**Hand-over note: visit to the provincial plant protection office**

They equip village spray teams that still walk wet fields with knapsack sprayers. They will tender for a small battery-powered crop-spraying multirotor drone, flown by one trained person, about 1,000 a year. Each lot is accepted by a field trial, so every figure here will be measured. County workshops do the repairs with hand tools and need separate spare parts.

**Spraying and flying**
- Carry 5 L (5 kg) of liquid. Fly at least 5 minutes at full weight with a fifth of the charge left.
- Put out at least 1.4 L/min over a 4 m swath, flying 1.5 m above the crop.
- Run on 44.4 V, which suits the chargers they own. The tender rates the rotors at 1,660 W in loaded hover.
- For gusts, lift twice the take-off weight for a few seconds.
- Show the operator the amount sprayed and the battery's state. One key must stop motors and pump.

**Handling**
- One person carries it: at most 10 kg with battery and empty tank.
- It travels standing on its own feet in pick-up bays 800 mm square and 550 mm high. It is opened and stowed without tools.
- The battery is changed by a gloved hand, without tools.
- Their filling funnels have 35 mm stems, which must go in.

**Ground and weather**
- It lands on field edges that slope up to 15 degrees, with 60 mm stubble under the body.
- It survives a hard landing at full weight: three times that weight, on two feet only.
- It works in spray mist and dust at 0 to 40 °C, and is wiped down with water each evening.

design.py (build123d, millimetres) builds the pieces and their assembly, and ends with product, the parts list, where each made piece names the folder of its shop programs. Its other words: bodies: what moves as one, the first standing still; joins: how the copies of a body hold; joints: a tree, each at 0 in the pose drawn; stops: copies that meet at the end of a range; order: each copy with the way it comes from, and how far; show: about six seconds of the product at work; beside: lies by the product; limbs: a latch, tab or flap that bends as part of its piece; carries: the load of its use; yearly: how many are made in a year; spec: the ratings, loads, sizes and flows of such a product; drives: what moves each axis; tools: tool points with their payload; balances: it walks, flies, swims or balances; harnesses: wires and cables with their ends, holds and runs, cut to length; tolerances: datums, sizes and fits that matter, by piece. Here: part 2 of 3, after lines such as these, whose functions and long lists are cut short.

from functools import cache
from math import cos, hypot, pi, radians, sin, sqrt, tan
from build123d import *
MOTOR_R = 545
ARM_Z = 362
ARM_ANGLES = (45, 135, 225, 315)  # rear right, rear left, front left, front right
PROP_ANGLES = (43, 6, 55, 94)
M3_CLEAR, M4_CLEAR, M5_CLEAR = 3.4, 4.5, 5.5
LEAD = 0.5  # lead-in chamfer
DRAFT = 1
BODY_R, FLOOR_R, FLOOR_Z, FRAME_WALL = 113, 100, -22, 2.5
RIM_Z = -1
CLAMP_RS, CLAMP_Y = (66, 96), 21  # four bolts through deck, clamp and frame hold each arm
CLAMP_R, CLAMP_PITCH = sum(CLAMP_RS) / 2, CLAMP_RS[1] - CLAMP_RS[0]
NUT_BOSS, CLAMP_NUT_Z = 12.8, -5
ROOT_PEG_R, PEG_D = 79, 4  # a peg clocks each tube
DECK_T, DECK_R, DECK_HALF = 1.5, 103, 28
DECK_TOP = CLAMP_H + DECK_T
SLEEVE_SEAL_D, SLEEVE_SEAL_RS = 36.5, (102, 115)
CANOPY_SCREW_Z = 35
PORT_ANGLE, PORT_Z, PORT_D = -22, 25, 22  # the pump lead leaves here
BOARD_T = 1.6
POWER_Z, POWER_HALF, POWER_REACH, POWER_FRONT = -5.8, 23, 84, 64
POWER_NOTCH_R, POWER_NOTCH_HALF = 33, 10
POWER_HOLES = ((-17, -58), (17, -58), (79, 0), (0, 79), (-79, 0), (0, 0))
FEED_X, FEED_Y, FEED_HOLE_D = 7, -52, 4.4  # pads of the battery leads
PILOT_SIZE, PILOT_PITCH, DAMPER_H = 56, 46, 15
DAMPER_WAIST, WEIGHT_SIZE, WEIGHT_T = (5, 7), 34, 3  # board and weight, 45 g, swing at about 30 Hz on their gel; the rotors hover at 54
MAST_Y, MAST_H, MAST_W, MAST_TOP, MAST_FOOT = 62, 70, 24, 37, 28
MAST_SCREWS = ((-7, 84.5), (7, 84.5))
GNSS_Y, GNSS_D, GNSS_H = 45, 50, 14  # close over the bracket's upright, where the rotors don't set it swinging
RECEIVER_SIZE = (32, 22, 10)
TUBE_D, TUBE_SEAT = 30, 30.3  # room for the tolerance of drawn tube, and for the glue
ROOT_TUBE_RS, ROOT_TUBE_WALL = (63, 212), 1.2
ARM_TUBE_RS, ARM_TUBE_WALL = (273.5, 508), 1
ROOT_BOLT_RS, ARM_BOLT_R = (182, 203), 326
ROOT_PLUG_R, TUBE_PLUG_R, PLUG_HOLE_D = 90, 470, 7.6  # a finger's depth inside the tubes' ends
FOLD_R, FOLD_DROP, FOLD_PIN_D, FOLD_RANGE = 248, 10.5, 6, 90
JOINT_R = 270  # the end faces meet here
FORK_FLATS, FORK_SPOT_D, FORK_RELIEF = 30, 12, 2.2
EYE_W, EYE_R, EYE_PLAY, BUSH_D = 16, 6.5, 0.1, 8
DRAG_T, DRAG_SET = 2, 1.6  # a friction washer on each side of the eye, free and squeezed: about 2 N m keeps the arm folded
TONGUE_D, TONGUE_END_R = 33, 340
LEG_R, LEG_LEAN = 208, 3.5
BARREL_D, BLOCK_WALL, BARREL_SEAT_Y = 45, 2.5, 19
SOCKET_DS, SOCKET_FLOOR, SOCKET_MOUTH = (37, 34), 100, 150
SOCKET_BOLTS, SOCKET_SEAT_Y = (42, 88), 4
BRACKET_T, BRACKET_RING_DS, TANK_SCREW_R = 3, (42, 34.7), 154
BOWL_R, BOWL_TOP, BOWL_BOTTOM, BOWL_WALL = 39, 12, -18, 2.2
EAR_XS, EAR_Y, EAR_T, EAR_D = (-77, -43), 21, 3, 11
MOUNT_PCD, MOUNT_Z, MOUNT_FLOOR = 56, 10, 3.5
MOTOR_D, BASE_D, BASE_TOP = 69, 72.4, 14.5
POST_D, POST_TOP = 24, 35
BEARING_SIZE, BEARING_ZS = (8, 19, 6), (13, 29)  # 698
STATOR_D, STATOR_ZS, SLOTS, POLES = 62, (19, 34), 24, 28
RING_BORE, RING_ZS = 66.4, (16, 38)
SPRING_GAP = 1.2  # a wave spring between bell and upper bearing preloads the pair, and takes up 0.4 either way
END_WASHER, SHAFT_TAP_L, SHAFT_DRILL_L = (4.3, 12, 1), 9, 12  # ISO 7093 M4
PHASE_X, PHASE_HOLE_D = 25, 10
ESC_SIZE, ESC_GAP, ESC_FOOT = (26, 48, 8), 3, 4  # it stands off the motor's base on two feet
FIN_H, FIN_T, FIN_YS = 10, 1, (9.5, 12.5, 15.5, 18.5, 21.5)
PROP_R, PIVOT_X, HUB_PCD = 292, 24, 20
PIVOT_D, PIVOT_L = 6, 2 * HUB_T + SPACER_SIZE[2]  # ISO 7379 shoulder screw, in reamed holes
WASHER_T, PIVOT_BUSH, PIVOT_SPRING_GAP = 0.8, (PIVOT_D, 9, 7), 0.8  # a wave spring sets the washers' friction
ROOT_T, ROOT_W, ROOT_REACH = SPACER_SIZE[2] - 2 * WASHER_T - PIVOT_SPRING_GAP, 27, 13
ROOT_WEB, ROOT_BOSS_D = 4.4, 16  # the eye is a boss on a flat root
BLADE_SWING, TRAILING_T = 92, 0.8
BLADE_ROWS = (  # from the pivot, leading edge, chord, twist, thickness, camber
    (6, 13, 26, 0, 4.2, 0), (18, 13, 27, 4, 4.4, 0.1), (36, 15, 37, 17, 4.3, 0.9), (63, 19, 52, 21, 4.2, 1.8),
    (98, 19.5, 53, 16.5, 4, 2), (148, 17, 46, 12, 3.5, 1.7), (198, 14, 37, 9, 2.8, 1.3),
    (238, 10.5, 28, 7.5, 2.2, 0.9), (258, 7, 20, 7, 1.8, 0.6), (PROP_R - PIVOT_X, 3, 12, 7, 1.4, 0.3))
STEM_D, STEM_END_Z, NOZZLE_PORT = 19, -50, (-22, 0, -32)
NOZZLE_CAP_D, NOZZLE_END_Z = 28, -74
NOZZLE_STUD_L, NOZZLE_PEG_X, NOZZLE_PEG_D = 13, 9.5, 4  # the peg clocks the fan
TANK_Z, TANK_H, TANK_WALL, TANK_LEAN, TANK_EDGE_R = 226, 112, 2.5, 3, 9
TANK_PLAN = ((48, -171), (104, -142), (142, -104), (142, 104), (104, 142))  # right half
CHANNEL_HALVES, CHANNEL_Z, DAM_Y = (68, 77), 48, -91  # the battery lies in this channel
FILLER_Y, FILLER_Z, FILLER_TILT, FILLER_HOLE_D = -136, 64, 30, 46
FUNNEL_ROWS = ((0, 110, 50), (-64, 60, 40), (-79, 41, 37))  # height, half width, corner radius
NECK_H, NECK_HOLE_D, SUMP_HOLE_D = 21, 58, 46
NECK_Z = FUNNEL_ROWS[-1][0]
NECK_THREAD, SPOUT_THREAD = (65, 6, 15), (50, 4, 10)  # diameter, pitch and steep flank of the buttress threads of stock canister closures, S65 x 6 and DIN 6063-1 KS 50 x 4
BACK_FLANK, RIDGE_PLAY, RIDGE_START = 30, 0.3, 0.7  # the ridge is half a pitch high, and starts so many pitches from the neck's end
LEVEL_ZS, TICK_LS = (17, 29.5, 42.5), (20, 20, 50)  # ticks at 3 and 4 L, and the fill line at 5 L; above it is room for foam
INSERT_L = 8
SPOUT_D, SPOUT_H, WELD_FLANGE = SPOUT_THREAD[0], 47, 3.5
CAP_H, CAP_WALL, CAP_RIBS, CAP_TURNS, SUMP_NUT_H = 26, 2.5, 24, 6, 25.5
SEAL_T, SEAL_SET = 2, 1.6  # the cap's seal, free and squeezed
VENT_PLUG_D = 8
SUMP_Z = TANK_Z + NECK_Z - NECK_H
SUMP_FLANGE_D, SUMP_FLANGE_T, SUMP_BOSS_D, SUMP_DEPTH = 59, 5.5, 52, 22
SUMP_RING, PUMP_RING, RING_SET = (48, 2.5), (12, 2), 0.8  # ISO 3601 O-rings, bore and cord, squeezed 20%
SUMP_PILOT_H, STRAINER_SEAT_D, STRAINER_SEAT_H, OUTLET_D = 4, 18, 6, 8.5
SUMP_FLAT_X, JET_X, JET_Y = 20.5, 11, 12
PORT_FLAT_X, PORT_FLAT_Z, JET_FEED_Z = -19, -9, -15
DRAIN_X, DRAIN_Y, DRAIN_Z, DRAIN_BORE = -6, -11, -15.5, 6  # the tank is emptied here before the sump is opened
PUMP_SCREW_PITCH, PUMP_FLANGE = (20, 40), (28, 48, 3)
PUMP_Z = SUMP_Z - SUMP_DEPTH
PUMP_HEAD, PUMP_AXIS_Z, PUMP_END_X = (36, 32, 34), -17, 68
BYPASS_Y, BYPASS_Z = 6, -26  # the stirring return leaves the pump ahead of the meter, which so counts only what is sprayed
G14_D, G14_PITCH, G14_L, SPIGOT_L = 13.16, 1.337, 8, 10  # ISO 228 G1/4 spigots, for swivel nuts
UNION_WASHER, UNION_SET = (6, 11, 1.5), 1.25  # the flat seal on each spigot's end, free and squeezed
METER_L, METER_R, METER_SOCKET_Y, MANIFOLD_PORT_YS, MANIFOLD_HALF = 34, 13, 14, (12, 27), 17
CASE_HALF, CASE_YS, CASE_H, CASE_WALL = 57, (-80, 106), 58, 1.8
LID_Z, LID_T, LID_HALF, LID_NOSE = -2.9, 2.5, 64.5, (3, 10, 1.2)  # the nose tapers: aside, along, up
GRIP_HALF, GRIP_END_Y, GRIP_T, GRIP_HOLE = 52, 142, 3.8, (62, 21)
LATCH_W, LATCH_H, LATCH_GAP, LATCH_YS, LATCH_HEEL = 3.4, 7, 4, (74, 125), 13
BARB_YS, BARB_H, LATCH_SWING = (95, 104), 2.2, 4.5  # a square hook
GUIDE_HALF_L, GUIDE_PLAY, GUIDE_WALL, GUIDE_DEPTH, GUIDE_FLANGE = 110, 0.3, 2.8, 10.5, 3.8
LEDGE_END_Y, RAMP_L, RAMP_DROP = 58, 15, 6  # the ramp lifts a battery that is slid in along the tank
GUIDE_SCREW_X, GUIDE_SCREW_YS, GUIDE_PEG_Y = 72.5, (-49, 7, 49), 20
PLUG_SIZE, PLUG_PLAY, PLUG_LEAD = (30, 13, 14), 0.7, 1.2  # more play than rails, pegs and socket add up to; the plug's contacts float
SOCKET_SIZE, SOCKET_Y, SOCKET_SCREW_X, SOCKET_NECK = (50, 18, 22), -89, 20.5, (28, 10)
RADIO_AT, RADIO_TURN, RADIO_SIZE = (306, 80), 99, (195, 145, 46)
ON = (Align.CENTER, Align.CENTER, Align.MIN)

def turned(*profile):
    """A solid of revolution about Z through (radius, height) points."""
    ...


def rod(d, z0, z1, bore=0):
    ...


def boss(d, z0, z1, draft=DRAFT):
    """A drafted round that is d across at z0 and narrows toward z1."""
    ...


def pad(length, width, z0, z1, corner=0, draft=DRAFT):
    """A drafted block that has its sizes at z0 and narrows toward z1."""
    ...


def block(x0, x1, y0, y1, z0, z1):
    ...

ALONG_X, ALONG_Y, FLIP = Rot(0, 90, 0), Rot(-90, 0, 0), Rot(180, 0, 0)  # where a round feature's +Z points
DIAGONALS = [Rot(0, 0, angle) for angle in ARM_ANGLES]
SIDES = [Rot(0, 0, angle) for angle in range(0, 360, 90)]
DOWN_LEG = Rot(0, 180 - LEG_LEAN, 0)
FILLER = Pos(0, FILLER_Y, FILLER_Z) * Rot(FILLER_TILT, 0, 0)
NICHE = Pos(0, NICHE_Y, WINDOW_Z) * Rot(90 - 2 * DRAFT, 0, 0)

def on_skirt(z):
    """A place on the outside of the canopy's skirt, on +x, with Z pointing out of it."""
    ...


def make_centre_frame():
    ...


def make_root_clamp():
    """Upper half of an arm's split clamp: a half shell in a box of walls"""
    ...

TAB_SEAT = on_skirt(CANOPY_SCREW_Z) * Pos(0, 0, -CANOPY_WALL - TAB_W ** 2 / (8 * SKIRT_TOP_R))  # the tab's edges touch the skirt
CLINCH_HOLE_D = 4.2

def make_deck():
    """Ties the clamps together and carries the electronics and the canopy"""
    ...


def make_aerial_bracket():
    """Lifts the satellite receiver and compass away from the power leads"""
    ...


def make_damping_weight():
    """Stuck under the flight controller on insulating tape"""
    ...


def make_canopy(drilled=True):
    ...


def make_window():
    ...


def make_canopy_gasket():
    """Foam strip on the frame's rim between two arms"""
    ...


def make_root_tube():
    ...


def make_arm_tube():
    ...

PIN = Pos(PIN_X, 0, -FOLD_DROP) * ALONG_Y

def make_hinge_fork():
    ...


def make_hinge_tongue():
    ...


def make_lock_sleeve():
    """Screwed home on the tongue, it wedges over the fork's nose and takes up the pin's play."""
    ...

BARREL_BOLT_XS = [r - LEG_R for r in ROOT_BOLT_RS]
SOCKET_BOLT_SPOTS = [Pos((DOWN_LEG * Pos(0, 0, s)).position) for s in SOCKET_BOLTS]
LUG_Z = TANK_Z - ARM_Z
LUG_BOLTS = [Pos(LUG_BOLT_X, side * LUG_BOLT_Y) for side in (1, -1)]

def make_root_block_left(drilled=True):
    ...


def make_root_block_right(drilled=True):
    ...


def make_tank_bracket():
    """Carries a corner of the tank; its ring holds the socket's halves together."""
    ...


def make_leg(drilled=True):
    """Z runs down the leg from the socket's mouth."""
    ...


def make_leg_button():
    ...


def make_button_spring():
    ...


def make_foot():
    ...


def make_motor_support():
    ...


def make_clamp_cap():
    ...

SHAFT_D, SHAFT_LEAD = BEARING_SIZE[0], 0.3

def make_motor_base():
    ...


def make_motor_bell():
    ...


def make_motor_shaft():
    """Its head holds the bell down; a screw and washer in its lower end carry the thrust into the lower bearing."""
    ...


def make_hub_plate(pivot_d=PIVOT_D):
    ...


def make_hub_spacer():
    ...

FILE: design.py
def blade_point(row, spin, along, side):
    """A point of a blade's section, along its chord from 0 to 1; side 1 is the back, -1 the face, 0 the camber line."""
    x, lead, chord, twist, thick, camber = row
    half = 1.3 * (thick - TRAILING_T / 3) * sqrt(along) * (1 - along) + TRAILING_T / 2 * along
    point = Vector(x, lead - along * chord, 4 * camber * along * (1 - along) + side * half).rotate(Axis.X, twist)
    return Vector(x, spin * point.Y, point.Z)


def blade(spin):
    steps = [(k / 8) ** 2 for k in range(9)]
    with BuildPart() as part:
        sections = []
        for row in BLADE_ROWS:
            points = [blade_point(row, spin, t, 1) for t in steps[:0:-1]] + [blade_point(row, spin, t, -1) for t in steps]
            sections.append(Face(Wire([Edge.make_spline(points, parameters=list(range(len(points)))), Edge.make_line(points[-1], points[0])])))
        loft(sections)
        for z, less in ((-ROOT_WEB / 2, 0.1), (0, 0), (ROOT_WEB / 2, 0.1)):
            r, reach = ROOT_W / 2 - less, ROOT_REACH - less
            with BuildSketch(Plane.XY.offset(z)):
                with BuildLine():
                    Polyline((0, r), (reach, r), (reach, -r), (0, -r))
                    ThreePointArc((0, -r), (-r, 0), (0, r))
                make_face()
        loft(ruled=True)
        r, face, web = ROOT_BOSS_D / 2, ROOT_T / 2, ROOT_WEB / 2 - 0.3  # the hub's washers bear on the boss
        add(turned((0, -face), (r, -face), (r + 1.2, -web), (r + 1.2, web), (r, face), (0, face)))
        split(bisect_by=Plane.YZ.offset(LEAD - ROOT_W / 2))  # land for the gate
        Cylinder(PIVOT_BUSH[1] / 2, ROOT_T, mode=Mode.SUBTRACT)
    return part.part


def make_blade_cw():
    return blade(-1)


def make_blade_ccw():
    return blade(1)


# ============================== Tank ==============================

@cache
def tank_form(inset=0):
    """The closed tank as it leaves the mould, or the room inside it."""
    with BuildPart() as form:
        with BuildSketch(Plane.XY.offset(inset)):
            Polygon(*TANK_PLAN, *[(-x, y) for x, y in TANK_PLAN[::-1]], align=None)
            if inset:
                offset(amount=-inset * (1 + tan(radians(TANK_LEAN))), kind=Kind.INTERSECTION)
        extrude(amount=TANK_H - 2 * inset, taper=TANK_LEAN)
        with BuildPart(mode=Mode.PRIVATE) as channel:  # battery channel, and the slope that carries the filler
            with BuildSketch(Plane.YZ):
                slope = [(y, FILLER_Z + (y - FILLER_Y) * tan(radians(FILLER_TILT))) for y in (-190, DAM_Y - 2)]
                Polygon(*slope, (DAM_Y, CHANNEL_Z), (190, CHANNEL_Z), (190, TANK_H + 10), (-190, TANK_H + 10), align=None)
                if inset:
                    offset(amount=inset, kind=Kind.INTERSECTION)
            extrude(amount=100, both=True)
            with BuildSketch(Plane.XZ):
                low, high = (half + inset for half in CHANNEL_HALVES)
                Polygon((-low, 0), (low, 0), (high + 1, TANK_H + 10), (-high - 1, TANK_H + 10), align=None)
            extrude(amount=200, both=True, mode=Mode.INTERSECT)
        add(channel.part, mode=Mode.SUBTRACT)
        fillet([edge for edge in form.edges() if edge.is_interior], TANK_EDGE_R - 3 + inset)
        fillet([edge for edge in form.edges() if is_sharp(edge, form.part)], TANK_EDGE_R - inset)
        for (z, half, corner), shift in zip(FUNNEL_ROWS, (0.5, 0.7, 0.4)):  # funnel
            with BuildSketch(Plane.XY.offset(z + (0.7 if shift > 0.5 else 1) * inset)):
                RectangleRounded(2 * (half - shift * inset), 2 * (half - shift * inset), corner - shift * inset)
        loft(ruled=True)
        fillet(form.edges().group_by(Axis.Z)[0], 5 - inset)
        with Locations(*DIAGONALS), Locations((TANK_SCREW_R, 0)):  # blind pockets for M5 inserts
            with BuildPart(mode=Mode.PRIVATE) as pocket:
                Cylinder(3 + inset, INSERT_L + 2 + inset, align=ON)
                fillet(pocket.edges().group_by(Axis.Z)[-1], 1.8 + inset)
            add(pocket.part, mode=Mode.SUBTRACT)
        if not inset:
            for z, length in zip(LEVEL_ZS, TICK_LS):
                with Locations(*[turn * Pos(TANK_PLAN[2][0] - z * tan(radians(TANK_LEAN)), 0, z) * Rot(0, 90 - TANK_LEAN, 0) for turn in SIDES[::2]]):
                    add(pad(2.5, length, 0.1, -0.25, draft=60), mode=Mode.SUBTRACT)
    return form.part


def is_sharp(edge, solid):
    a, b = (face.normal_at(edge @ 0.5) for face in solid.faces() if any(edge.is_same(other) for other in face.edges()))
    return a.get_angle(b) > 5


def make_tank():
    with BuildPart() as tank:
        add(tank_form())
        add(tank_form(TANK_WALL), mode=Mode.SUBTRACT)
        add(FILLER * rod(FILLER_HOLE_D, -TANK_WALL - 1, 1), mode=Mode.SUBTRACT)
        add(rod(NECK_HOLE_D, NECK_Z - 1, NECK_Z + TANK_WALL + 1), mode=Mode.SUBTRACT)
    return tank.part


def ridge(crest, root, z, pitch, flank, turns):
    """A right-hand buttress thread. Its steep flank looks down, and rises from z at the crest on +x."""
    steep, flat = (abs(crest - root) * tan(radians(angle)) for angle in (flank, BACK_FLANK))
    with BuildPart() as coil:
        with BuildLine():
            Helix(pitch, turns * pitch, crest, (0, 0, z))
        with BuildSketch(Plane.XZ):
            Polygon((crest, z), (crest, z + pitch / 4), (root, z + pitch / 4 + flat), (root, z - steep), align=None)
        sweep(is_frenet=True)
    return coil.part


def weld_neck(size, turns, height, hole_d, *mouth):
    """A threaded neck; mouth lists the inner corners at its free end. Hot-plate welded in, as a tank mould of two halves can't free it"""
    thread_d, pitch, flank = size
    r, pilot, flange = (thread_d - pitch) / 2, hole_d / 2 - 0.1, thread_d / 2 + WELD_FLANGE
    with BuildPart() as neck:
        add(SIDES[1] * turned((pilot - 2, -TANK_WALL), (pilot - LEAD, -TANK_WALL), (pilot, -1), (pilot, 0), (flange, 0), (flange, 2.5),
                              (r, 3), (r, height - LEAD), (r - LEAD, height), *mouth))
        add(ridge(thread_d / 2, r - 0.3, height - (RIDGE_START + turns) * pitch, pitch, flank, turns))
    return neck.part


def make_filler_spout():
    return weld_neck(SPOUT_THREAD, 3, SPOUT_H, FILLER_HOLE_D, (FILLER_HOLE_D / 2 - 2.8, SPOUT_H))


def make_sump_neck():
    r, floor = SUMP_HOLE_D / 2, NECK_H - TANK_WALL
    with BuildPart() as neck:
        add(weld_neck(NECK_THREAD, 2, NECK_H, NECK_HOLE_D, (r, NECK_H), (r, floor), (NECK_HOLE_D / 2 - 2.5, floor)))
        add(block(SUMP_FLAT_X + 0.1, r + 1, -12, 12, floor, NECK_H))  # this flat clocks the sump plate
    return neck.part


def screw_cap(size, turns, height, hole_d, neck_at):
    """A stock ribbed closure that stands on its closed end, with its inner floor at z = 0; screwed home, the neck's end lies at neck_at."""
    thread_d, pitch, flank = size
    outside, mouth, bore = thread_d / 2 + CAP_WALL, height - CAP_WALL, thread_d / 2 + RIDGE_PLAY
    behind = (pitch / 2 - RIDGE_PLAY) * tan(radians(flank))  # the steep flanks touch
    with BuildPart() as cap:
        add(boss(2 * outside + 1.2, mouth, -CAP_WALL, 1.5))
        fillet(cap.edges().group_by(Axis.Z)[0], 2)
        with PolarLocations(outside, CAP_RIBS):
            add(pad(3.6, 3.2, mouth, 0.5, draft=1.5))
        add(SIDES[1] * turned((0, 0), (bore, 0), (bore, mouth - 0.2), (bore + 0.2, mouth), (0, mouth)), mode=Mode.SUBTRACT)
        add(rod(hole_d, -CAP_WALL, 0), mode=Mode.SUBTRACT)
        add(ridge(bore - pitch / 2, bore + 0.1, neck_at + RIDGE_START * pitch + behind, pitch, flank, turns))
    return cap.part


def make_filler_cap():
    return screw_cap(SPOUT_THREAD, 2, CAP_H, VENT_PLUG_D, SEAL_SET)


def make_sump_nut():
    return screw_cap(NECK_THREAD, 1.5, SUMP_NUT_H, SUMP_BOSS_D + 1, SUMP_FLANGE_T)


def make_cap_seal():
    with BuildPart() as seal:
        with BuildSketch():
            Circle(SPOUT_D / 2 + RIDGE_PLAY + 0.2)
            Circle(SPOUT_D / 2 - 6.5, mode=Mode.SUBTRACT)
        extrude(amount=SEAL_T)
    return seal.part


def ring_groove(ring):
    """Inside diameter, outside diameter and depth of an O-ring's groove."""
    bore, cord = ring
    return bore, bore + 2 * (cord + 1.1), RING_SET * cord


SUMP_PILOT_D, SUMP_TOP = SUMP_HOLE_D - 0.6, SUMP_PILOT_H + STRAINER_SEAT_H
PUMP_TAP_L, JET_TAP_L, FEED_TAP_L, STRAINER_TAP_L, DRAIN_TAP_L = 9, 13.5, 11.5, 17, 13


def make_sump_plate():
    seat, pilot, flange, foot = STRAINER_SEAT_D / 2, SUMP_PILOT_D / 2, SUMP_FLANGE_D / 2, SUMP_BOSS_D / 2
    with BuildPart() as plate:
        add(turned((OUTLET_D / 2, SUMP_TOP), (seat - LEAD, SUMP_TOP), (seat, SUMP_TOP - LEAD), (seat, SUMP_PILOT_H), (pilot - LEAD, SUMP_PILOT_H),
                   (pilot, SUMP_PILOT_H - LEAD), (pilot, 0), (flange, 0), (flange, -SUMP_FLANGE_T), (foot, -SUMP_FLANGE_T),
                   (foot, LEAD - SUMP_DEPTH), (foot - LEAD, -SUMP_DEPTH), (OUTLET_D / 2, -SUMP_DEPTH)))
        add(block(SUMP_FLAT_X, flange, -flange, flange, 0, SUMP_TOP), mode=Mode.SUBTRACT)
        with GridLocations(*PUMP_SCREW_PITCH, 2, 2):
            add(rod(3, -SUMP_DEPTH, PUMP_TAP_L - SUMP_DEPTH), mode=Mode.SUBTRACT)
            add(rod(2.5, -SUMP_DEPTH, PUMP_TAP_L + 2 - SUMP_DEPTH), mode=Mode.SUBTRACT)
        add(rod(10, SUMP_TOP - STRAINER_TAP_L, SUMP_TOP), mode=Mode.SUBTRACT)  # the strainer's M10
        for ring, face, inward in ((SUMP_RING, 0, -1), (PUMP_RING, -SUMP_DEPTH, 1)):
            bore, outside, depth = ring_groove(ring)
            add(rod(outside, face, face + inward * depth, bore), mode=Mode.SUBTRACT)
        with Locations((JET_X, JET_Y)):  # the stirring jet's M6 and its feed
            add(rod(6, SUMP_PILOT_H - JET_TAP_L, SUMP_PILOT_H), mode=Mode.SUBTRACT)
            add(rod(5, JET_FEED_Z - 2.5, SUMP_PILOT_H), mode=Mode.SUBTRACT)
        add(block(-flange, PORT_FLAT_X, -flange, flange, -SUMP_DEPTH, PORT_FLAT_Z), mode=Mode.SUBTRACT)  # the washers of nipple and drain seal on this flat
        with Locations(Pos(0, JET_Y, JET_FEED_Z) * ALONG_X):
            add(rod(5, PORT_FLAT_X, PORT_FLAT_X + FEED_TAP_L), mode=Mode.SUBTRACT)
            add(rod(4.2, PORT_FLAT_X, JET_X), mode=Mode.SUBTRACT)
        with Locations(Pos(0, DRAIN_Y, DRAIN_Z) * ALONG_X):  # the drain's M8
            add(rod(8, PORT_FLAT_X, PORT_FLAT_X + DRAIN_TAP_L), mode=Mode.SUBTRACT)
            add(rod(6.8, PORT_FLAT_X, DRAIN_X + DRAIN_BORE / 2 + LEAD), mode=Mode.SUBTRACT)
        add(Pos(DRAIN_X, DRAIN_Y) * rod(DRAIN_BORE, DRAIN_Z, SUMP_PILOT_H), mode=Mode.SUBTRACT)
    return plate.part


# ============================== Battery ==============================

CASE_L, CASE_Y = CASE_YS[1] - CASE_YS[0], sum(CASE_YS) / 2
CELL_SIZE, CELLS, CELL_Y = (8.3, 160, 52.7), 12, 21
FOAM_T, SWELL_PAD = 5, (CELL_SIZE[2] - 10, CELL_SIZE[1] - 10)
STACK_HALF = CELLS * CELL_SIZE[0] / 2 - 0.1


def case_form(inset=0):
    with BuildPart() as form:
        add(Pos(0, CASE_Y) * pad(2 * (CASE_HALF - inset), CASE_L - 2 * inset, 0, inset - CASE_H, 5 - inset))
        fillet(form.edges().group_by(Axis.Z)[0], 2.8 - inset)
    return form.part


def plug_notch():
    return Pos(0, CASE_YS[0]) * pad(PLUG_SIZE[0], 10, -PLUG_SIZE[2], 0, draft=-DRAFT)


def make_battery_case():
    with BuildPart() as case:
        add(case_form())
        add(case_form(CASE_WALL), mode=Mode.SUBTRACT)
        add(plug_notch(), mode=Mode.SUBTRACT)
    return case.part


def battery_latch():
    """The right-hand finger: a deep blade with a barb, a land that leans on the guide, and a pad."""
    root, tip = LATCH_YS
    low, land = LID_T - LATCH_H, LID_HALF + GUIDE_PLAY
    back, crest = LID_HALF - LATCH_W, LID_HALF + BARB_H
    with BuildPart() as latch:
        with BuildSketch(Plane.XY.offset(LID_T)):
            Polygon((back, root - LATCH_HEEL), (LID_HALF, root - LATCH_HEEL), (LID_HALF, BARB_YS[0]), (crest, BARB_YS[1] - 2), (crest, BARB_YS[1]), (land, BARB_YS[1]),
                    (land, BARB_YS[1] + 3), (LID_HALF, BARB_YS[1] + 5), (LID_HALF, tip - 10), (land, tip - 9), (land, tip), (back, tip), align=None)
        extrude(amount=-LATCH_H, taper=0.6)
        with BuildSketch(Plane.YZ):  # its heel clears the guide's ramp
            Polygon((root - LATCH_HEEL - 1, 0), (root - LATCH_HEEL - 1, low), (root - 2, low), (root - LATCH_HEEL + 1, 0), align=None)
        extrude(amount=crest, mode=Mode.SUBTRACT)
    return latch.part


def make_battery_lid():
    """Its edges run in the guides."""
    aside, along, up = LID_NOSE
    front, rear = CASE_YS
    with BuildPart() as lid:
        with BuildSketch():
            side = [(LID_HALF - aside, front), (LID_HALF, front + along), (LID_HALF, LATCH_YS[0] - LATCH_HEEL + 1), (LID_HALF - 1, LATCH_YS[0] - LATCH_HEEL + 1),
                    (LID_HALF - 1, LATCH_YS[0] + LATCH_GAP), (LID_HALF - LATCH_W - 1, LATCH_YS[0] + LATCH_GAP), (LID_HALF - LATCH_W - 1, rear)]
            Polygon(*side, *[(-x, y) for x, y in side[::-1]], align=None)
            with Locations((0, rear)):
                RectangleRounded(2 * GRIP_HALF, 2 * (GRIP_END_Y - rear), 12)
            with Locations((0, sum(LATCH_YS) / 2)), GridLocations(2 * (LID_HALF - LATCH_W) - LATCH_GAP, 0, 2, 1):
                SlotOverall(LATCH_YS[1] - LATCH_YS[0], LATCH_GAP, rotation=90, mode=Mode.SUBTRACT)
        extrude(amount=LID_T)
        with BuildSketch(Plane.YZ.offset(CASE_HALF), Plane.YZ.offset(-LID_HALF)):  # lead-in under the nose
            Polygon((front, 0), (front + along / 2, 0), (front, up), align=None)
        extrude(amount=LID_HALF - CASE_HALF, mode=Mode.SUBTRACT)
        latch = battery_latch()
        add([latch, latch.mirror(Plane.YZ)])
        with BuildSketch(Plane((0, rear, 0))):  # the grip is thicker behind the case
            RectangleRounded(2 * GRIP_HALF - 1, 2 * (GRIP_END_Y - rear) - 1, 11.5)
            split(bisect_by=Plane.XZ.offset(-0.3), keep=Keep.BOTTOM)
        extrude(amount=LID_T - GRIP_T)
        add(Pos(0, rear + 15) * pad(*GRIP_HOLE, LID_T, -GRIP_T, 9, -DRAFT), mode=Mode.SUBTRACT)
        add(Pos(0, GRIP_END_Y - 8) * pad(GRIP_HOLE[0], 2.2, 0, -10))  # finger rail
        inner = CASE_HALF - CASE_WALL - 0.9  # tongues that locate it for welding
        with Locations((inner, CASE_Y), (-inner, CASE_Y)):
            add(pad(1.5, CASE_L - 20, 0, -2))
        with Locations(*[(x, CASE_Y + side * (CASE_L / 2 - CASE_WALL - 0.9)) for x in (-34, 34) for side in (1, -1)]):
            add(pad(24, 1.5, 0, -2))
    return lid.part


def make_cell_pad():
    """Foam that presses the cells onto the case's floor"""
    with BuildPart() as foam:
        with BuildSketch():
            RectangleRounded(90, CELL_SIZE[1] - 10, 4)
        extrude(amount=FOAM_T)
    return foam.part


def make_swell_pad():
    """Foam on each outer cell's face, which gives as the stack swells"""
    with BuildPart() as foam:
        with BuildSketch():
            RectangleRounded(*SWELL_PAD, 4)
        extrude(amount=FOAM_T)
    return foam.part


def ledge_profile(below):
    """The top of the guide's ledge with a ramp at each end, as (y, z), or a line so far below it."""
    side = [(LEDGE_END_Y, LID_Z - below), (LEDGE_END_Y + RAMP_L, LID_Z - RAMP_DROP - below)]
    return [(-y, z) for y, z in side[::-1]] + side


def barb_notches():
    notch = pad(2 * GUIDE_WALL + 1, BARB_YS[1] - BARB_YS[0] + 0.4, LID_Z + LID_T - LATCH_H - LEAD, 0, draft=-0.6)
    return [Pos(LID_HALF + GUIDE_PLAY - GUIDE_SCREW_X, side * sum(BARB_YS) / 2) * notch for side in (1, -1)]


def make_battery_guide():
    """The right-hand guide; turned round, it is the left-hand one"""
    wall, lip = LID_HALF + GUIDE_PLAY - GUIDE_SCREW_X, CASE_HALF + 0.5 - GUIDE_SCREW_X
    with BuildPart() as guide:
        with BuildSketch(Plane.YZ.offset(wall)):  # the wall runs down with the ramps
            low, end = LID_Z - RAMP_DROP - GUIDE_WALL, LEDGE_END_Y + RAMP_L
            Polygon((GUIDE_HALF_L, 0), (-GUIDE_HALF_L, 0), (-GUIDE_HALF_L, -GUIDE_DEPTH), (-end - 2, low), *ledge_profile(GUIDE_WALL), (end + 2, low), (GUIDE_HALF_L, -GUIDE_DEPTH), align=None)
        extrude(amount=GUIDE_WALL)
        add(Pos(wall + GUIDE_WALL / 2, 0) * pad(GUIDE_WALL, 2 * GUIDE_HALF_L, 0, low, 1.2, 0.6), mode=Mode.INTERSECT)
        with BuildSketch(Plane.YZ.offset(lip)):  # ledge
            Polygon(*ledge_profile(GUIDE_WALL), *ledge_profile(0)[::-1], align=None)
        extrude(amount=wall + 1 - lip)
        with BuildSketch():  # the ramps' corners clear the case
            for side in (1, -1):
                Polygon(*[(lip, side * LEDGE_END_Y), (lip + LID_NOSE[0], side * end), (lip, side * end)][::side], align=None)
        extrude(amount=low, mode=Mode.SUBTRACT)
        with BuildSketch():  # flange
            with Locations(((wall + 1 + GUIDE_FLANGE) / 2, 0)):
                RectangleRounded(GUIDE_FLANGE - wall - 1, 2 * GUIDE_HALF_L - 2, 1.5)
            with Locations(*[(0, y) for y in GUIDE_SCREW_YS]):
                Circle(M3_CLEAR / 2, mode=Mode.SUBTRACT)
        extrude(amount=LID_Z)
        with GridLocations(0, 2 * GUIDE_PEG_Y, 1, 2):
            add(boss(PEG_D, 0, FRAME_WALL - LEAD))
        add(barb_notches(), mode=Mode.SUBTRACT)
    return guide.part


# ============================== Boards ==============================

def make_power_board():
    """A cross between the arms, notched for the four XT60 plugs."""
    near, far, mouth = (POWER_NOTCH_R - POWER_NOTCH_HALF) / sqrt(2), (POWER_NOTCH_R + POWER_NOTCH_HALF) / sqrt(2), POWER_HALF + POWER_NOTCH_HALF * sqrt(2)
    corners = [(turn * Pos(x, y)).position for turn, reach in zip(SIDES, (POWER_REACH, POWER_REACH, POWER_REACH, POWER_FRONT))
               for x, y in ((far, -near), (mouth, -POWER_HALF), (reach, -POWER_HALF), (reach, POWER_HALF), (mouth, POWER_HALF), (far, near))]
    with BuildPart() as board:
        with BuildSketch() as outline:
            Polygon(*corners, align=None)
            fillet(outline.vertices(), 1.5)
            with Locations(*POWER_HOLES):
                Circle(1.6, mode=Mode.SUBTRACT)
            with Locations((FEED_X, FEED_Y), (-FEED_X, FEED_Y)):
                Circle(FEED_HOLE_D / 2, mode=Mode.SUBTRACT)
        extrude(amount=BOARD_T)
    return board.part


def make_flight_controller():
    with BuildPart() as board:
        with BuildSketch():
            RectangleRounded(PILOT_SIZE, PILOT_SIZE, 3)
            with GridLocations(PILOT_PITCH, PILOT_PITCH, 2, 2):
                Circle(1.6, mode=Mode.SUBTRACT)
        extrude(amount=BOARD_T)
    return board.part


# ============================== Bought parts ==============================

def hexagon(across, z0, z1):
    with BuildPart() as solid:
        with BuildSketch(Plane.XY.offset(z0)):
            RegularPolygon(across / 2, 6, major_radius=False)
        extrude(amount=z1 - z0)
    return solid.part


@cache
def make_cap_screw(d, length):
    """ISO 4762"""
    head, key = {3: (5.5, 2.5), 4: (7, 3)}[d]
    with BuildPart() as screw:
        add(turned((0, -length), (0.38 * d, -length), (d / 2, 0.12 * d - length), (d / 2, 0), (head / 2, 0), (head / 2, 0.9 * d), (0.45 * head, d), (0, d)))
        add(hexagon(key, 0.45 * d, d), mode=Mode.SUBTRACT)
    return screw.part


@cache
def make_button_screw(d, length):
    """ISO 7380"""
    with BuildPart() as screw:
        add(turned((0, -length), (0.38 * d, -length), (d / 2, 0.12 * d - length), (d / 2, 0), (0.95 * d, 0), (0.95 * d, 0.08 * d),
                   (0.86 * d, 0.22 * d), (0.42 * d, 0.55 * d), (0, 0.55 * d)))
        add(hexagon({3: 2, 4: 2.5, 5: 3}[d], 0.22 * d, d), mode=Mode.SUBTRACT)
    return screw.part


@cache
def make_locknut(d):
    """ISO 10511"""
    across, body, height = {3: (5.5, 2.4, 4), 4: (7, 3.2, 5), 5: (8, 4.7, 6.2), 8: (13, 6.8, 9.2)}[d]
    with BuildPart() as nut:
        add(hexagon(across, 0, body))
        add(boss(0.94 * across, body, height, 15))
        Hole(d / 2)
    return nut.part


def make_clinch_nut():
    return turned((1.5, -0.9), (CLINCH_HOLE_D / 2, -0.9), (CLINCH_HOLE_D / 2, 0), (3.15, 0), (3.15, 1.5), (1.5, 1.5))


def make_shoulder_screw(length):
    """ISO 7379, 6 across, M5"""
    r = FOLD_PIN_D / 2 - 0.02
    with BuildPart() as pin:
        add(turned((0, 4.5), (4.5, 4.5), (5, 4), (5, 0), (r, 0), (r, -length), (2.5, -length), (2.5, -length - 9), (2, -length - 9.5), (0, -length - 9.5)))
        add(hexagon(3, 2, 5), mode=Mode.SUBTRACT)
    return pin.part


def make_wave_spring(bore, outside, gap):
    strip, into = 0.3, 0.1
    with BuildPart() as spring:
        with BuildSketch(Plane.XZ):
            low, high, r = -into, gap + into - strip, outside / 2
            wave = [(-r - 1, low), (1 - r, low), (-1, high), (1, high), (r - 1, low), (r + 1, low)]
            Polygon(*wave, *[(x, z + strip) for x, z in wave[::-1]], align=None)
        extrude(amount=outside, both=True)
        add(rod(outside, -1, gap + 1, bore), mode=Mode.INTERSECT)
    return spring.part


def make_stator_stack():
    with BuildPart() as stack:
        with BuildSketch(Plane.XY.offset(STATOR_ZS[0])):
            Circle(STATOR_D / 2)
            Circle(POST_D / 2, mode=Mode.SUBTRACT)
            with PolarLocations(0, SLOTS, 180 / SLOTS):
                Polygon((19, -1.2), (29.6, -2.6), (30.2, -0.9), (32, -0.9), (32, 0.9), (30.2, 0.9), (29.6, 2.6), (19, 1.2), align=None, mode=Mode.SUBTRACT)
        extrude(amount=STATOR_ZS[1] - STATOR_ZS[0])
    return stack.part


WINDING_Z = STATOR_ZS[0] - 3


def make_winding():
    height = STATOR_ZS[1] - STATOR_ZS[0]
    with BuildPart() as coil:
        for x, width in ((20, 4.8), (29, 7.2)):
            with BuildSketch(Plane.YZ.offset(x)):
                Rectangle(width, height + 4.4)
        loft()
        Box(STATOR_D, 2.7, height, mode=Mode.SUBTRACT)
    with BuildPart() as winding:
        with Locations((0, 0, sum(STATOR_ZS) / 2)), PolarLocations(0, SLOTS):
            add(coil.part)
        add(rod(2 * PHASE_X + 5, WINDING_Z, WINDING_Z + 1.5, 2 * PHASE_X - 5))
    return winding.part


def make_magnet_ring():
    with BuildPart() as ring:
        add(rod(MOTOR_D, *RING_ZS, RING_BORE))
        with PolarLocations(0, POLES):
            add(block(STATOR_D / 2 + 0.4, RING_BORE / 2 + 0.3, -2.8, 2.8, *STATOR_ZS))
    return ring.part


def make_speed_controller():
    """Potted in a finned aluminium case; the fins hang in the air between the support's inlets and the motor."""
    under = -ESC_GAP - ESC_SIZE[2]
    with BuildPart() as controller:
        add(pad(*ESC_SIZE[:2], -ESC_GAP, under, 2, 0))
        add(pad(10, MOUNT_PCD + 8, 2 - ESC_FOOT, -ESC_FOOT, 4, 0))
        add(block(-ESC_SIZE[0], ESC_SIZE[0], 3 - ESC_SIZE[1] / 2, ESC_SIZE[1] / 2 - 3, -ESC_GAP, 0), mode=Mode.SUBTRACT)
        with Locations(*[(0, side * y) for y in FIN_YS for side in (1, -1)]):
            add(pad(ESC_SIZE[0], FIN_T, under, under - FIN_H, draft=0))
        with PolarLocations(MOUNT_PCD / 2, 2, 90):
            add(rod(6, -ESC_FOOT, 0))
            Hole(M3_CLEAR / 2)
    return controller.part


def make_nozzle_body():
    """Stem with anti-drip valve, M8 stud and a push-in port for 6 mm hose."""
    x, _, z = NOZZLE_PORT
    with BuildPart() as stem:
        add(turned((0, BOWL_BOTTOM + NOZZLE_STUD_L), (4, BOWL_BOTTOM + NOZZLE_STUD_L), (4, BOWL_BOTTOM), (12.5, BOWL_BOTTOM), (12.5, BOWL_BOTTOM - 3), (STEM_D / 2, BOWL_BOTTOM - 8),
                   (STEM_D / 2, STEM_END_Z + 8), (12, STEM_END_Z + 5), (12, STEM_END_Z), (8, STEM_END_Z), (8, STEM_END_Z - 12), (0, STEM_END_Z - 12)))
        add(Pos(NOZZLE_PEG_X, 0) * rod(NOZZLE_PEG_D, BOWL_BOTTOM, BOWL_BOTTOM + 2))
        with Locations(Pos(0, 0, z) * ALONG_X):
            add(rod(11, x, 0))
            add(rod(4, x, 0), mode=Mode.SUBTRACT)
        add(rod(6, STEM_END_Z - 12, z + 3), mode=Mode.SUBTRACT)
    return stem.part


def make_nozzle_cap():
    """Quarter-turn cap with its flat fan tip. Each is set with its slot along x, across the line of flight."""
    r = NOZZLE_CAP_D / 2
    with BuildPart() as cap:
        add(turned((0, STEM_END_Z), (r, STEM_END_Z), (r, STEM_END_Z - 13), (r - 5, NOZZLE_END_Z + 5), (5, NOZZLE_END_Z + 5), (4, NOZZLE_END_Z), (0, NOZZLE_END_Z)))
        with PolarLocations(r, 4, 45):
            add(pad(8, 4, STEM_END_Z, STEM_END_Z - 12, 1.5, 3))
        add(turned((0, STEM_END_Z), (8, STEM_END_Z), (8, STEM_END_Z - 12), (2, STEM_END_Z - 12), (0.6, NOZZLE_END_Z), (0, NOZZLE_END_Z)), mode=Mode.SUBTRACT)
        add(Rot(0, 0, 45) * block(-0.8, 0.8, -6, 6, NOZZLE_END_Z, NOZZLE_END_Z + 2), mode=Mode.SUBTRACT)
    return cap.part


def make_grommet():
    """Slit, so that it goes round the tank lead and then into the canopy's curved wall; Z points out."""
    r, bore = PORT_D / 2, 2.5
    with BuildPart() as grommet:
        add(turned((bore, 1.5), (4.5, 1.5), (5.5, -0.5), (r - 3, -0.5), (r - 2, 1.5), (r + 2, 1.5), (r + 3, 0.5), (r + 3, -0.3), (r, -0.3), (r, -2.5), (r + 2.5, -2.5),
                   (r + 1.5, -4), (bore, -4)))
        add(block(0, PORT_D, -0.05, 0.05, -5, 2), mode=Mode.SUBTRACT)
    return grommet.part


def make_bearing_outer_ring():
    """698, with its seals set back from the faces."""
    r, width = BEARING_SIZE[1] / 2, BEARING_SIZE[2]
    return turned((5.95, 0.3), (8, 0.3), (8, 0), (r, 0), (r, width), (8, width), (8, width - 0.3), (5.95, width - 0.3))


def make_o_ring(bore, cord):
    with BuildPart() as ring:
        Torus((bore + cord) / 2, cord / 2)
    return ring.part


def make_tube_plug(wall):
    """Slit, so that it goes round the threaded leads. Silicone sealant fills the root plug's hole between the wires"""
    r, bore = TUBE_D / 2 - wall + 0.4, PLUG_HOLE_D / 2
    with BuildPart() as plug:
        add(turned((bore, -3), (6, -3), (6, -1), (r - 2, -1), (r - 2, -3), (r - 1, -3), (r, -2), (r, 3), (r - 2, 3), (r - 2, 1), (6, 1), (6, 3), (bore, 3)))
        add(block(-0.05, 0.05, 0, TUBE_D, -3, 3), mode=Mode.SUBTRACT)
    return plug.part

def make_damper():
    waist, length = DAMPER_WAIST
    with BuildPart() as damper:
        add(turned((0, 0), (4, 0), (4, 1.5), (waist / 2, 2), (waist / 2, 1 + length), (4, 1.5 + length), (4, DAMPER_H), (0, DAMPER_H)))
        add(rod(3, -7, 0))
        add(rod(3, DAMPER_H - 5.5, DAMPER_H), mode=Mode.SUBTRACT)
    return damper.part


def make_satellite_receiver():
    with BuildPart() as puck:
        Cylinder(GNSS_D / 2, GNSS_H, align=ON)
        fillet(puck.edges().group_by(Axis.Z)[-1], 5)
    return puck.part


BLADE_CONTACTS = ((-10.5, 7.5), (-3.5, 11), (3.5, 7.5), (10.5, 11))  # place and length of plus, pre-charge, data and minus: plus makes last


def make_battery_socket():
    length, depth, height = SOCKET_SIZE
    floor, mouth = depth / 2 - PLUG_SIZE[1], (PLUG_SIZE[0] + 2 * PLUG_PLAY, PLUG_SIZE[2] + 2 * PLUG_PLAY)
    with BuildPart() as socket:
        add(pad(length, depth, 0, -height, 2, 0))
        add(pad(SOCKET_NECK[0], SOCKET_NECK[1], 0, FRAME_WALL + 1, 2, 0))
        with Locations(Pos(0, 0, LID_Z - PLUG_SIZE[2] / 2) * ALONG_Y):
            add(pad(*mouth, floor, depth, draft=0), mode=Mode.SUBTRACT)
            add(pad(*mouth, depth / 2 - PLUG_LEAD, depth / 2, draft=-45), mode=Mode.SUBTRACT)
            for x, reach in BLADE_CONTACTS:
                add(block(x - 0.5, x + 0.5, -4, 4, floor, floor + reach))
            with GridLocations(2 * BLADE_CONTACTS[-1][0], 0, 2, 1):  # collars of the two main terminals
                add(rod(12, -depth / 2 - 2, -depth / 2, 7))
        with Locations((SOCKET_SCREW_X, 0), (-SOCKET_SCREW_X, 0)):
            add(rod(3, -10, 0), mode=Mode.SUBTRACT)
    return socket.part


def make_cell_pack():
    thick, length, height = CELL_SIZE
    floor = CASE_WALL - CASE_H
    with BuildPart() as pack:
        with BuildSketch(Plane.XZ.offset(-CELL_Y)), Locations((0, floor + height / 2)):
            with GridLocations(thick, 0, CELLS, 1):
                RectangleRounded(thick - 0.2, height, 2)
            Rectangle(thick * (CELLS - 1), height - 6)
        extrude(amount=length / 2, both=True)
    return pack.part


def make_battery_monitor():
    """The pack's monitor board on the cells' tabs, with the plug that stands out of the case."""
    front = CELL_Y - CELL_SIZE[1] / 2
    nose = CASE_YS[0] - PLUG_SIZE[1]
    with BuildPart() as monitor:
        add(block(-46, 46, front - 4, front, -50, -4))
        add(block(-PLUG_SIZE[0] / 2, PLUG_SIZE[0] / 2, nose, front - 4, -PLUG_SIZE[2], 0))
        chamfer(monitor.edges().group_by(Axis.Y)[0], PLUG_LEAD)
        with Locations(*[(x, 0, -PLUG_SIZE[2] / 2) for x, _ in BLADE_CONTACTS]):
            add(block(-0.5, 0.5, nose, CASE_YS[0] - 1, -4 - PLUG_PLAY, 4 + PLUG_PLAY), mode=Mode.SUBTRACT)
            add(ALONG_Y * pad(1, 8 + 2 * PLUG_PLAY, nose + PLUG_LEAD, nose, draft=-30), mode=Mode.SUBTRACT)
    return monitor.part


def make_vent_plug():
    r = VENT_PLUG_D / 2
    return turned((r - 0.9, 2.5), (r - 0.3, 2.5), (r + 0.3, 0), (r, 0), (r, -CAP_WALL), (r + 2, -CAP_WALL), (r + 1.5, -CAP_WALL - 1.2),
                  (1, -CAP_WALL - 1.2), (1, -CAP_WALL), (r - 0.9, -CAP_WALL))


def make_strainer():
    r = STRAINER_SEAT_D / 2
    with BuildPart() as strainer:
        add(turned((3, -14), (5, -14), (5, 0), (r + 2, 0), (r + 2, 2), (r + 1, 2), (r + 1, 30), (0, 30), (0, 29), (r, 29), (r, 2), (3, 2)))
        with PolarLocations(r, 12):
            add(block(-2, 2, -0.8, 0.8, 3, 27), mode=Mode.SUBTRACT)
    return strainer.part


def make_stirring_jet():
    with BuildPart() as jet:
        add(hexagon(8, 0, 5))
        add(turned((0, -12), (3, -12), (3, 11), (1.5, 14), (0, 14)))
        add(turned((0, -12), (1.5, -12), (1.5, 10), (0.3, 12), (0.3, 14), (0, 14)), mode=Mode.SUBTRACT)
    return jet.part


FITTING_L = 15


def make_jet_fitting():
    with BuildPart() as fitting:
        add(hexagon(8, 0, 5))
        add(rod(7.8, 5, FITTING_L))
        add(rod(5, -10, 0))
        Hole(1.25)
    return fitting.part


def make_drain_coupling():
    with BuildPart() as coupling:
        add(hexagon(11, 0, 5))
        add(turned((0, -11), (4, -11), (4, 5), (5, 5), (5, 11), (4.2, 11), (4.2, 13), (5, 13), (5, 17), (4, 18), (0, 18)))
        add(rod(5, -11, 14), mode=Mode.SUBTRACT)
        add(rod(5, 17, 18), mode=Mode.SUBTRACT)
    return coupling.part


def pump_rotor(play=0):
    """Armature, shaft and eccentric, along X; with play, the room that they turn in."""
    with BuildPart() as rotor:
        with Locations(ALONG_X):
            add(rod(4 + play / 10, 4 - play / 10, PUMP_END_X - 3 + play / 10))
            add(rod(20 + 2 * play, 26 - play, 56 + play))
            add(rod(14, 5, 13) if play else Pos(1, 0) * rod(10, 6, 12))
    return rotor.part


def make_pump():
    length, width, height = PUMP_HEAD
    with BuildPart() as pump:
        add(pad(length, width, 0, -height, 5, 0))
        add(pad(*PUMP_FLANGE[:2], 0, -PUMP_FLANGE[2], 4, 0))
        add(Pos(0, 0, PUMP_AXIS_Z) * ALONG_X * turned((0, 10), (15.5, 10), (15.5, 24), (14.5, 24), (14.5, PUMP_END_X - 8), (15, PUMP_END_X - 8),
                                                     (15, PUMP_END_X - 2), (13, PUMP_END_X), (0, PUMP_END_X)))
        add(Pos(0, 0, PUMP_AXIS_Z) * ALONG_Y * rod(G14_D, 0, width / 2 + SPIGOT_L))
        add(Pos(0, 0, PUMP_AXIS_Z) * pump_rotor(1), mode=Mode.SUBTRACT)
        with GridLocations(*PUMP_SCREW_PITCH, 2, 2):
            Hole(M3_CLEAR / 2)
        add(rod(6, PUMP_AXIS_Z - 4, 0), mode=Mode.SUBTRACT)
        add(Pos(0, 0, PUMP_AXIS_Z) * ALONG_Y * rod(5, 0, width), mode=Mode.SUBTRACT)
        add(Pos(0, BYPASS_Y) * rod(3, BYPASS_Z - 2, PUMP_AXIS_Z), mode=Mode.SUBTRACT)
        with Locations(Pos(0, BYPASS_Y, BYPASS_Z) * ALONG_X):
            add(rod(2.5, -length, 0), mode=Mode.SUBTRACT)
            add(rod(5, -length, FEED_TAP_L - length / 2), mode=Mode.SUBTRACT)
    return pump.part


def swivel_nut():
    """A captive union nut along Y, on a spigot that ends at the origin; it is tightened with its part at any angle."""
    with BuildPart() as nut:
        with Locations(ALONG_Y):
            add(hexagon(17, -G14_L, 4))
            add(rod(G14_D, -G14_L, UNION_SET), mode=Mode.SUBTRACT)
    return nut.part


def make_flow_meter():
    shoulder = METER_L - SPIGOT_L
    with BuildPart() as meter:
        add(swivel_nut())
        add(ALONG_Y * turned((0, 4), (6, 4), (6, 5), (METER_R, 6), (METER_R, shoulder - 2), (9, shoulder - 1), (9, shoulder), (G14_D / 2, shoulder), (G14_D / 2, METER_L), (0, METER_L)))
        add(Pos(0, METER_SOCKET_Y) * ALONG_X * rod(10, 0, METER_R + 4))  # sealed M8 socket
        add(ALONG_Y * rod(5, 0, METER_L), mode=Mode.SUBTRACT)
    return meter.part


def make_manifold():
    end = MANIFOLD_PORT_YS[1]
    with BuildPart() as manifold:
        add(swivel_nut())
        add(ALONG_Y * turned((0, 4), (6, 4), (6, 5), (7, 5), (7, end + 7), (5, end + 9), (0, end + 9)))
        with Locations(*[Pos(0, y) * ALONG_X for y in MANIFOLD_PORT_YS]):
            add(rod(12, -MANIFOLD_HALF, MANIFOLD_HALF))
            add(rod(4, -MANIFOLD_HALF, MANIFOLD_HALF), mode=Mode.SUBTRACT)
        add(ALONG_Y * rod(5, 0, end + 3), mode=Mode.SUBTRACT)
    return manifold.part


GIMBAL_XS = (-48, 48)


def make_transmitter():
    length, width, height = RADIO_SIZE
    with BuildPart() as radio:
        add(pad(length, width, 0, height, 20, 3))
        fillet(radio.edges().group_by(Axis.Z)[-1] + radio.edges().group_by(Axis.Z)[0], 7)
        add(Pos(0, -46) * pad(84, 28, height, height + 2, 3))  # display
        with Locations(*[(x, 12) for x in GIMBAL_XS]):  # gimbals and sticks
            add(turned((0, height), (21, height), (17, height + 5), (3, height + 7), (2.5, height + 20), (4.5, height + 20), (4.5, height + 31), (0, height + 32)))
        with Locations(Pos(0, width / 2 - 4, height / 2) * ALONG_Y):  # aerial and switches
            add(turned((0, 0), (11, 0), (9, 18), (5.5, 20), (4.5, 54), (0, 56)))
            with Locations(*[(x, -8) for x in (-76, -60, 60, 76)]):
                add(turned((0, 0), (4, 0), (4, 8), (1.8, 8), (2.4, 24), (0, 25)))
        with BuildSketch(Plane.XY.offset(4)), Locations((0, width / 2)):  # carrying handle
            RectangleRounded(96, 64, 14)
            RectangleRounded(84, 52, 8, mode=Mode.SUBTRACT)
        extrude(amount=6)
    return radio.part


def make_transmitter_face():
    with BuildPart() as face:
        with BuildSketch(Plane.XY.offset(RADIO_SIZE[2])), Locations((0, 12)):
            RectangleRounded(166, 72, 14)
            with Locations(*[(x, 0) for x in GIMBAL_XS]):
                Circle(23, mode=Mode.SUBTRACT)
        extrude(amount=2.5)
    return face.part


# ============================== Places ==============================

BODY = Pos(0, 0, ARM_Z)
ARMS = [BODY * turn for turn in DIAGONALS]
JOINTS = [arm * Pos(JOINT_R, 0) for arm in ARMS]
ROOTS = [arm * Pos(LEG_R, 0) for arm in ARMS]
LEGS = [root * DOWN_LEG * Pos(0, 0, SOCKET_MOUTH) for root in ROOTS]
TIPS = [arm * Pos(MOTOR_R, 0) for arm in ARMS]
ROTORS = [tip * Rot(0, 0, prop - arm) for tip, prop, arm in zip(TIPS, PROP_ANGLES, ARM_ANGLES)]
PIVOTS = [rotor * Rot(0, 0, turn) * Pos(PIVOT_X, 0) for rotor in ROTORS for turn in (0, 180)]
EARS = [tip * Pos(x, y) for tip in TIPS for x in EAR_XS for y in (-EAR_Y, EAR_Y)]
CLAMP_BOLTS = [arm * Pos(r, y) for arm in ARMS for r in CLAMP_RS for y in (-CLAMP_Y, CLAMP_Y)]
DECK = BODY * Pos(0, 0, DECK_TOP)
DAMPERS = [DECK * spot for spot in GridLocations(PILOT_PITCH, PILOT_PITCH, 2, 2)]
GNSS = DECK * Pos(0, GNSS_Y, MAST_H)
RECEIVER = DECK * DIAGONALS[2] * Pos(sum(CLAMP_RS) / 2 + 6, 0) * Rot(0, 0, 90)
PORT = BODY * Rot(0, 0, PORT_ANGLE) * on_skirt(PORT_Z)
BELLY = BODY * Pos(0, 0, FLOOR_Z)
GUIDE_BOLTS = [BELLY * Pos(side * GUIDE_SCREW_X, side * y) for side in (1, -1) for y in GUIDE_SCREW_YS]
BATTERY = BELLY * Pos(0, 0, LID_Z)
TANK = Pos(0, 0, TANK_Z)
SPOUT = TANK * FILLER
CAP = SPOUT * Pos(0, 0, SPOUT_H + SEAL_SET) * FLIP
TANK_BOLTS = [TANK * turn * Pos(TANK_SCREW_R, 0) * FLIP for turn in DIAGONALS]
SUMP = Pos(0, 0, SUMP_Z)
PUMP_AXIS = Pos(0, 0, PUMP_Z + PUMP_AXIS_Z)
JET_FITTINGS = [at * ALONG_X * FLIP for at in (SUMP * Pos(PORT_FLAT_X, JET_Y, JET_FEED_Z), Pos(-PUMP_HEAD[0] / 2, BYPASS_Y, PUMP_Z + BYPASS_Z))]
METER = PUMP_AXIS * Pos(0, PUMP_HEAD[1] / 2 + SPIGOT_L)
MANIFOLD = METER * Pos(0, METER_L)

if __name__ == "__main__":
    root_clamp, gasket, root_tube, arm_tube = make_root_clamp(), make_canopy_gasket(), make_root_tube(), make_arm_tube()
    fork, tongue, sleeve, fold_pin = make_hinge_fork(), make_hinge_tongue(), make_lock_sleeve(), make_shoulder_screw(FORK_FLATS)
    block_left, block_right, leg, leg_button, foot = make_root_block_left(), make_root_block_right(), make_leg(), make_leg_button(), make_foot()
    button_spring = make_button_spring()
    support, clamp_cap, controller = make_motor_support(), make_clamp_cap(), make_speed_controller()
    nozzle_body, nozzle_cap, jet_fitting, swell_pad = make_nozzle_body(), make_nozzle_cap(), make_jet_fitting(), make_swell_pad()
    base, stack, winding, magnet_ring = make_motor_base(), make_stator_stack(), make_winding(), make_magnet_ring()
    bell, shaft, shaft_washer = make_motor_bell(), make_motor_shaft(), rod(END_WASHER[1], 0, END_WASHER[2], END_WASHER[0])
    bearing_spring, blade_spring = make_wave_spring(SHAFT_D + 0.2, 11.4, SPRING_GAP), make_wave_spring(PIVOT_D + 0.4, 12, PIVOT_SPRING_GAP)
    blade_bolt, drag_washer, union_washer = make_shoulder_screw(PIVOT_L), rod(2 * EYE_R, 0, DRAG_T, FOLD_PIN_D + 0.2), rod(UNION_WASHER[1], 0, UNION_WASHER[2], UNION_WASHER[0])
    hub_plate, hub_spacer, blade_cw, blade_ccw = make_hub_plate(), make_hub_spacer(), make_blade_cw(), make_blade_ccw()
    guide, damper, clinch_nut = make_battery_guide(), make_damper(), make_clinch_nut()
    root_plug, tube_plug = make_tube_plug(ROOT_TUBE_WALL), make_tube_plug(ARM_TUBE_WALL)
    inner_ring, outer_ring = rod(11.5, 0, BEARING_SIZE[2], BEARING_SIZE[0]), make_bearing_outer_ring()
    bush, tube_seal = rod(BUSH_D, 0, EYE_W / 2, FOLD_PIN_D + 0.02), rod(SLEEVE_SEAL_D, 0, SLEEVE_SEAL_RS[1] - SLEEVE_SEAL_RS[0], TUBE_D - 1)
    blade_washer, tank_washer, light_ring = rod(ROOT_BOSS_D, 0, WASHER_T, PIVOT_D + 0.2), rod(10, 0, 1, 5.3), rod(48, -5, 0, 27)
    tank_bracket, blade_bush = make_tank_bracket(), rod(PIVOT_BUSH[1], 0, PIVOT_BUSH[2], PIVOT_BUSH[0] + 0.03)
    m3_insert, m5_insert = rod(4, -4, 0, 3), rod(6, -INSERT_L, 0, 5)
    assembly = Compound(children=[
        BODY * make_centre_frame(),  # Centre frame-1
        *[arm * Pos(CLAMP_R, 0) * root_clamp for arm in ARMS],  # Root clamp
        *[at * Pos(0, 0, CLAMP_NUT_Z) * FLIP * make_locknut(4) for at in CLAMP_BOLTS],  # Clamp nut
        *[at * Pos(0, 0, DECK_TOP) * make_button_screw(4, 35) for at in CLAMP_BOLTS],  # Clamp screw
        BODY * make_deck(),  # Deck-1
        *[BODY * turn * TAB_SEAT * FLIP * Pos(0, 0, DECK_T) * clinch_nut for turn in SIDES],  # Clinch nut
        BODY * make_canopy(),  # Canopy-1
        BODY * NICHE * make_window(),  # Window-1
        PORT * make_grommet(),  # Grommet-1
        *[BODY * turn * on_skirt(CANOPY_SCREW_Z) * make_button_screw(3, 6) for turn in SIDES],  # Canopy screw
        *[BODY * turn * Pos(0, 0, RIM_Z) * gasket for turn in SIDES],  # Canopy gasket
        *[arm * Pos(SLEEVE_SEAL_RS[0], 0) * ALONG_X * tube_seal for arm in ARMS],  # Tube seal
        BODY * Pos(0, 0, POWER_Z) * make_power_board(),  # Power board-1
        *[BODY * Pos(x, y, POWER_Z) * m3_insert for x, y in POWER_HOLES],  # Board insert
        *[BODY * Pos(x, y, POWER_Z + BOARD_T) * make_button_screw(3, 6) for x, y in POWER_HOLES],  # Board screw
        DECK * Pos(0, 0, DAMPER_H) * make_flight_controller(),  # Flight controller-1
        DECK * Pos(0, 0, DAMPER_H - WEIGHT_T) * make_damping_weight(),  # Damping weight-1
        *[at * damper for at in DAMPERS],  # Damper
        *[at * Pos(0, 0, DAMPER_H + BOARD_T) * make_button_screw(3, 6) for at in DAMPERS],  # Damper screw
        *[at * FLIP * Pos(0, 0, DECK_T) * make_locknut(3) for at in DAMPERS],  # Damper nut
        DECK * Pos(0, MAST_Y) * make_aerial_bracket(),  # Aerial bracket-1
        *[DECK * Pos(x, y, DECK_T) * make_button_screw(3, 8) for x, y in MAST_SCREWS],  # Bracket screw
        *[DECK * Pos(x, y, -DECK_T) * FLIP * make_locknut(3) for x, y in MAST_SCREWS],  # Bracket nut
        GNSS * make_satellite_receiver(),  # Satellite receiver-1
        RECEIVER * pad(*RECEIVER_SIZE[:2], 0, RECEIVER_SIZE[2], 2),  # Radio receiver-1
        *[BELLY * turn * Pos(GUIDE_SCREW_X, 0) * guide for turn in SIDES[::2]],  # Battery guide
        *[at * Pos(0, 0, FRAME_WALL) * make_button_screw(3, 10) for at in GUIDE_BOLTS],  # Guide screw
        *[at * Pos(0, 0, LID_Z) * FLIP * make_locknut(3) for at in GUIDE_BOLTS],  # Guide nut
        BELLY * Pos(0, SOCKET_Y) * make_battery_socket(),  # Battery socket-1
        *[BELLY * Pos(side * SOCKET_SCREW_X, SOCKET_Y, FRAME_WALL) * make_button_screw(3, 10) for side in (1, -1)],  # Socket screw
        BATTERY * make_battery_case(),  # Battery case-1
        BATTERY * make_battery_lid(),  # Battery lid-1
        BATTERY * make_cell_pack(),  # Cell pack-1
        BATTERY * make_battery_monitor(),  # Battery monitor-1
        BATTERY * Pos(0, CELL_Y, -FOAM_T) * make_cell_pad(),  # Cell pad-1
        *[BATTERY * Pos(0, CELL_Y, CASE_WALL - CASE_H + CELL_SIZE[2] / 2) * turn * Pos(STACK_HALF, 0) * ALONG_X * swell_pad for turn in SIDES[::2]],  # Swell pad
        *[arm * Pos(ROOT_TUBE_RS[0], 0) * root_tube for arm in ARMS],  # Root tube
        *[arm * Pos(ROOT_PLUG_R, 0) * ALONG_X * FLIP * root_plug for arm in ARMS],  # Root plug
        *[at * fork for at in JOINTS],  # Hinge fork
        *[at * tongue for at in JOINTS],  # Hinge tongue
        *[at * sleeve for at in JOINTS],  # Lock sleeve
        *[at * PIN * turn * bush for at in JOINTS for turn in (Pos(), FLIP)],  # Hinge bush
        *[at * PIN * turn * Pos(0, 0, EYE_W / 2) * drag_washer for at in JOINTS for turn in (Pos(), FLIP)],  # Friction washer
        *[at * PIN * Pos(0, 0, FORK_FLATS / 2) * fold_pin for at in JOINTS],  # Fold pin
        *[at * PIN * FLIP * Pos(0, 0, FORK_FLATS / 2) * make_locknut(5) for at in JOINTS],  # Fold nut
        *[arm * Pos(ARM_TUBE_RS[0], 0) * arm_tube for arm in ARMS],  # Arm tube
        *[arm * Pos(TUBE_PLUG_R, 0) * ALONG_X * tube_plug for arm in ARMS],  # Tube plug
        *[arm * Pos(ARM_BOLT_R, TONGUE_D / 2) * ALONG_Y * make_button_screw(4, 40) for arm in ARMS],  # Arm bolt
        *[arm * Pos(ARM_BOLT_R, -TONGUE_D / 2) * ALONG_Y * FLIP * make_locknut(4) for arm in ARMS],  # Arm nut
        *[at * block_left for at in ROOTS],  # Root block left
        *[at * block_right for at in ROOTS],  # Root block right
        *[at * Pos(x, BARREL_SEAT_Y) * ALONG_Y * make_cap_screw(4, 45) for at in ROOTS for x in BARREL_BOLT_XS],  # Root bolt
        *[at * Pos(x, -BARREL_SEAT_Y) * ALONG_Y * FLIP * make_locknut(4) for at in ROOTS for x in BARREL_BOLT_XS],  # Root nut
        *[at * spot * Pos(0, SOCKET_SEAT_Y) * ALONG_Y * make_cap_screw(4, 16) for at in ROOTS for spot in SOCKET_BOLT_SPOTS],  # Block bolt
        *[at * spot * Pos(0, -SOCKET_SEAT_Y) * ALONG_Y * FLIP * make_locknut(4) for at in ROOTS for spot in SOCKET_BOLT_SPOTS],  # Block nut
        *[at * Pos(0, 0, LUG_Z - BRACKET_T) * tank_bracket for at in ROOTS],  # Tank bracket
        *[at * spot * Pos(0, 0, LUG_Z - BRACKET_T) * FLIP * make_button_screw(3, 12) for at in ROOTS for spot in LUG_BOLTS],  # Lug screw
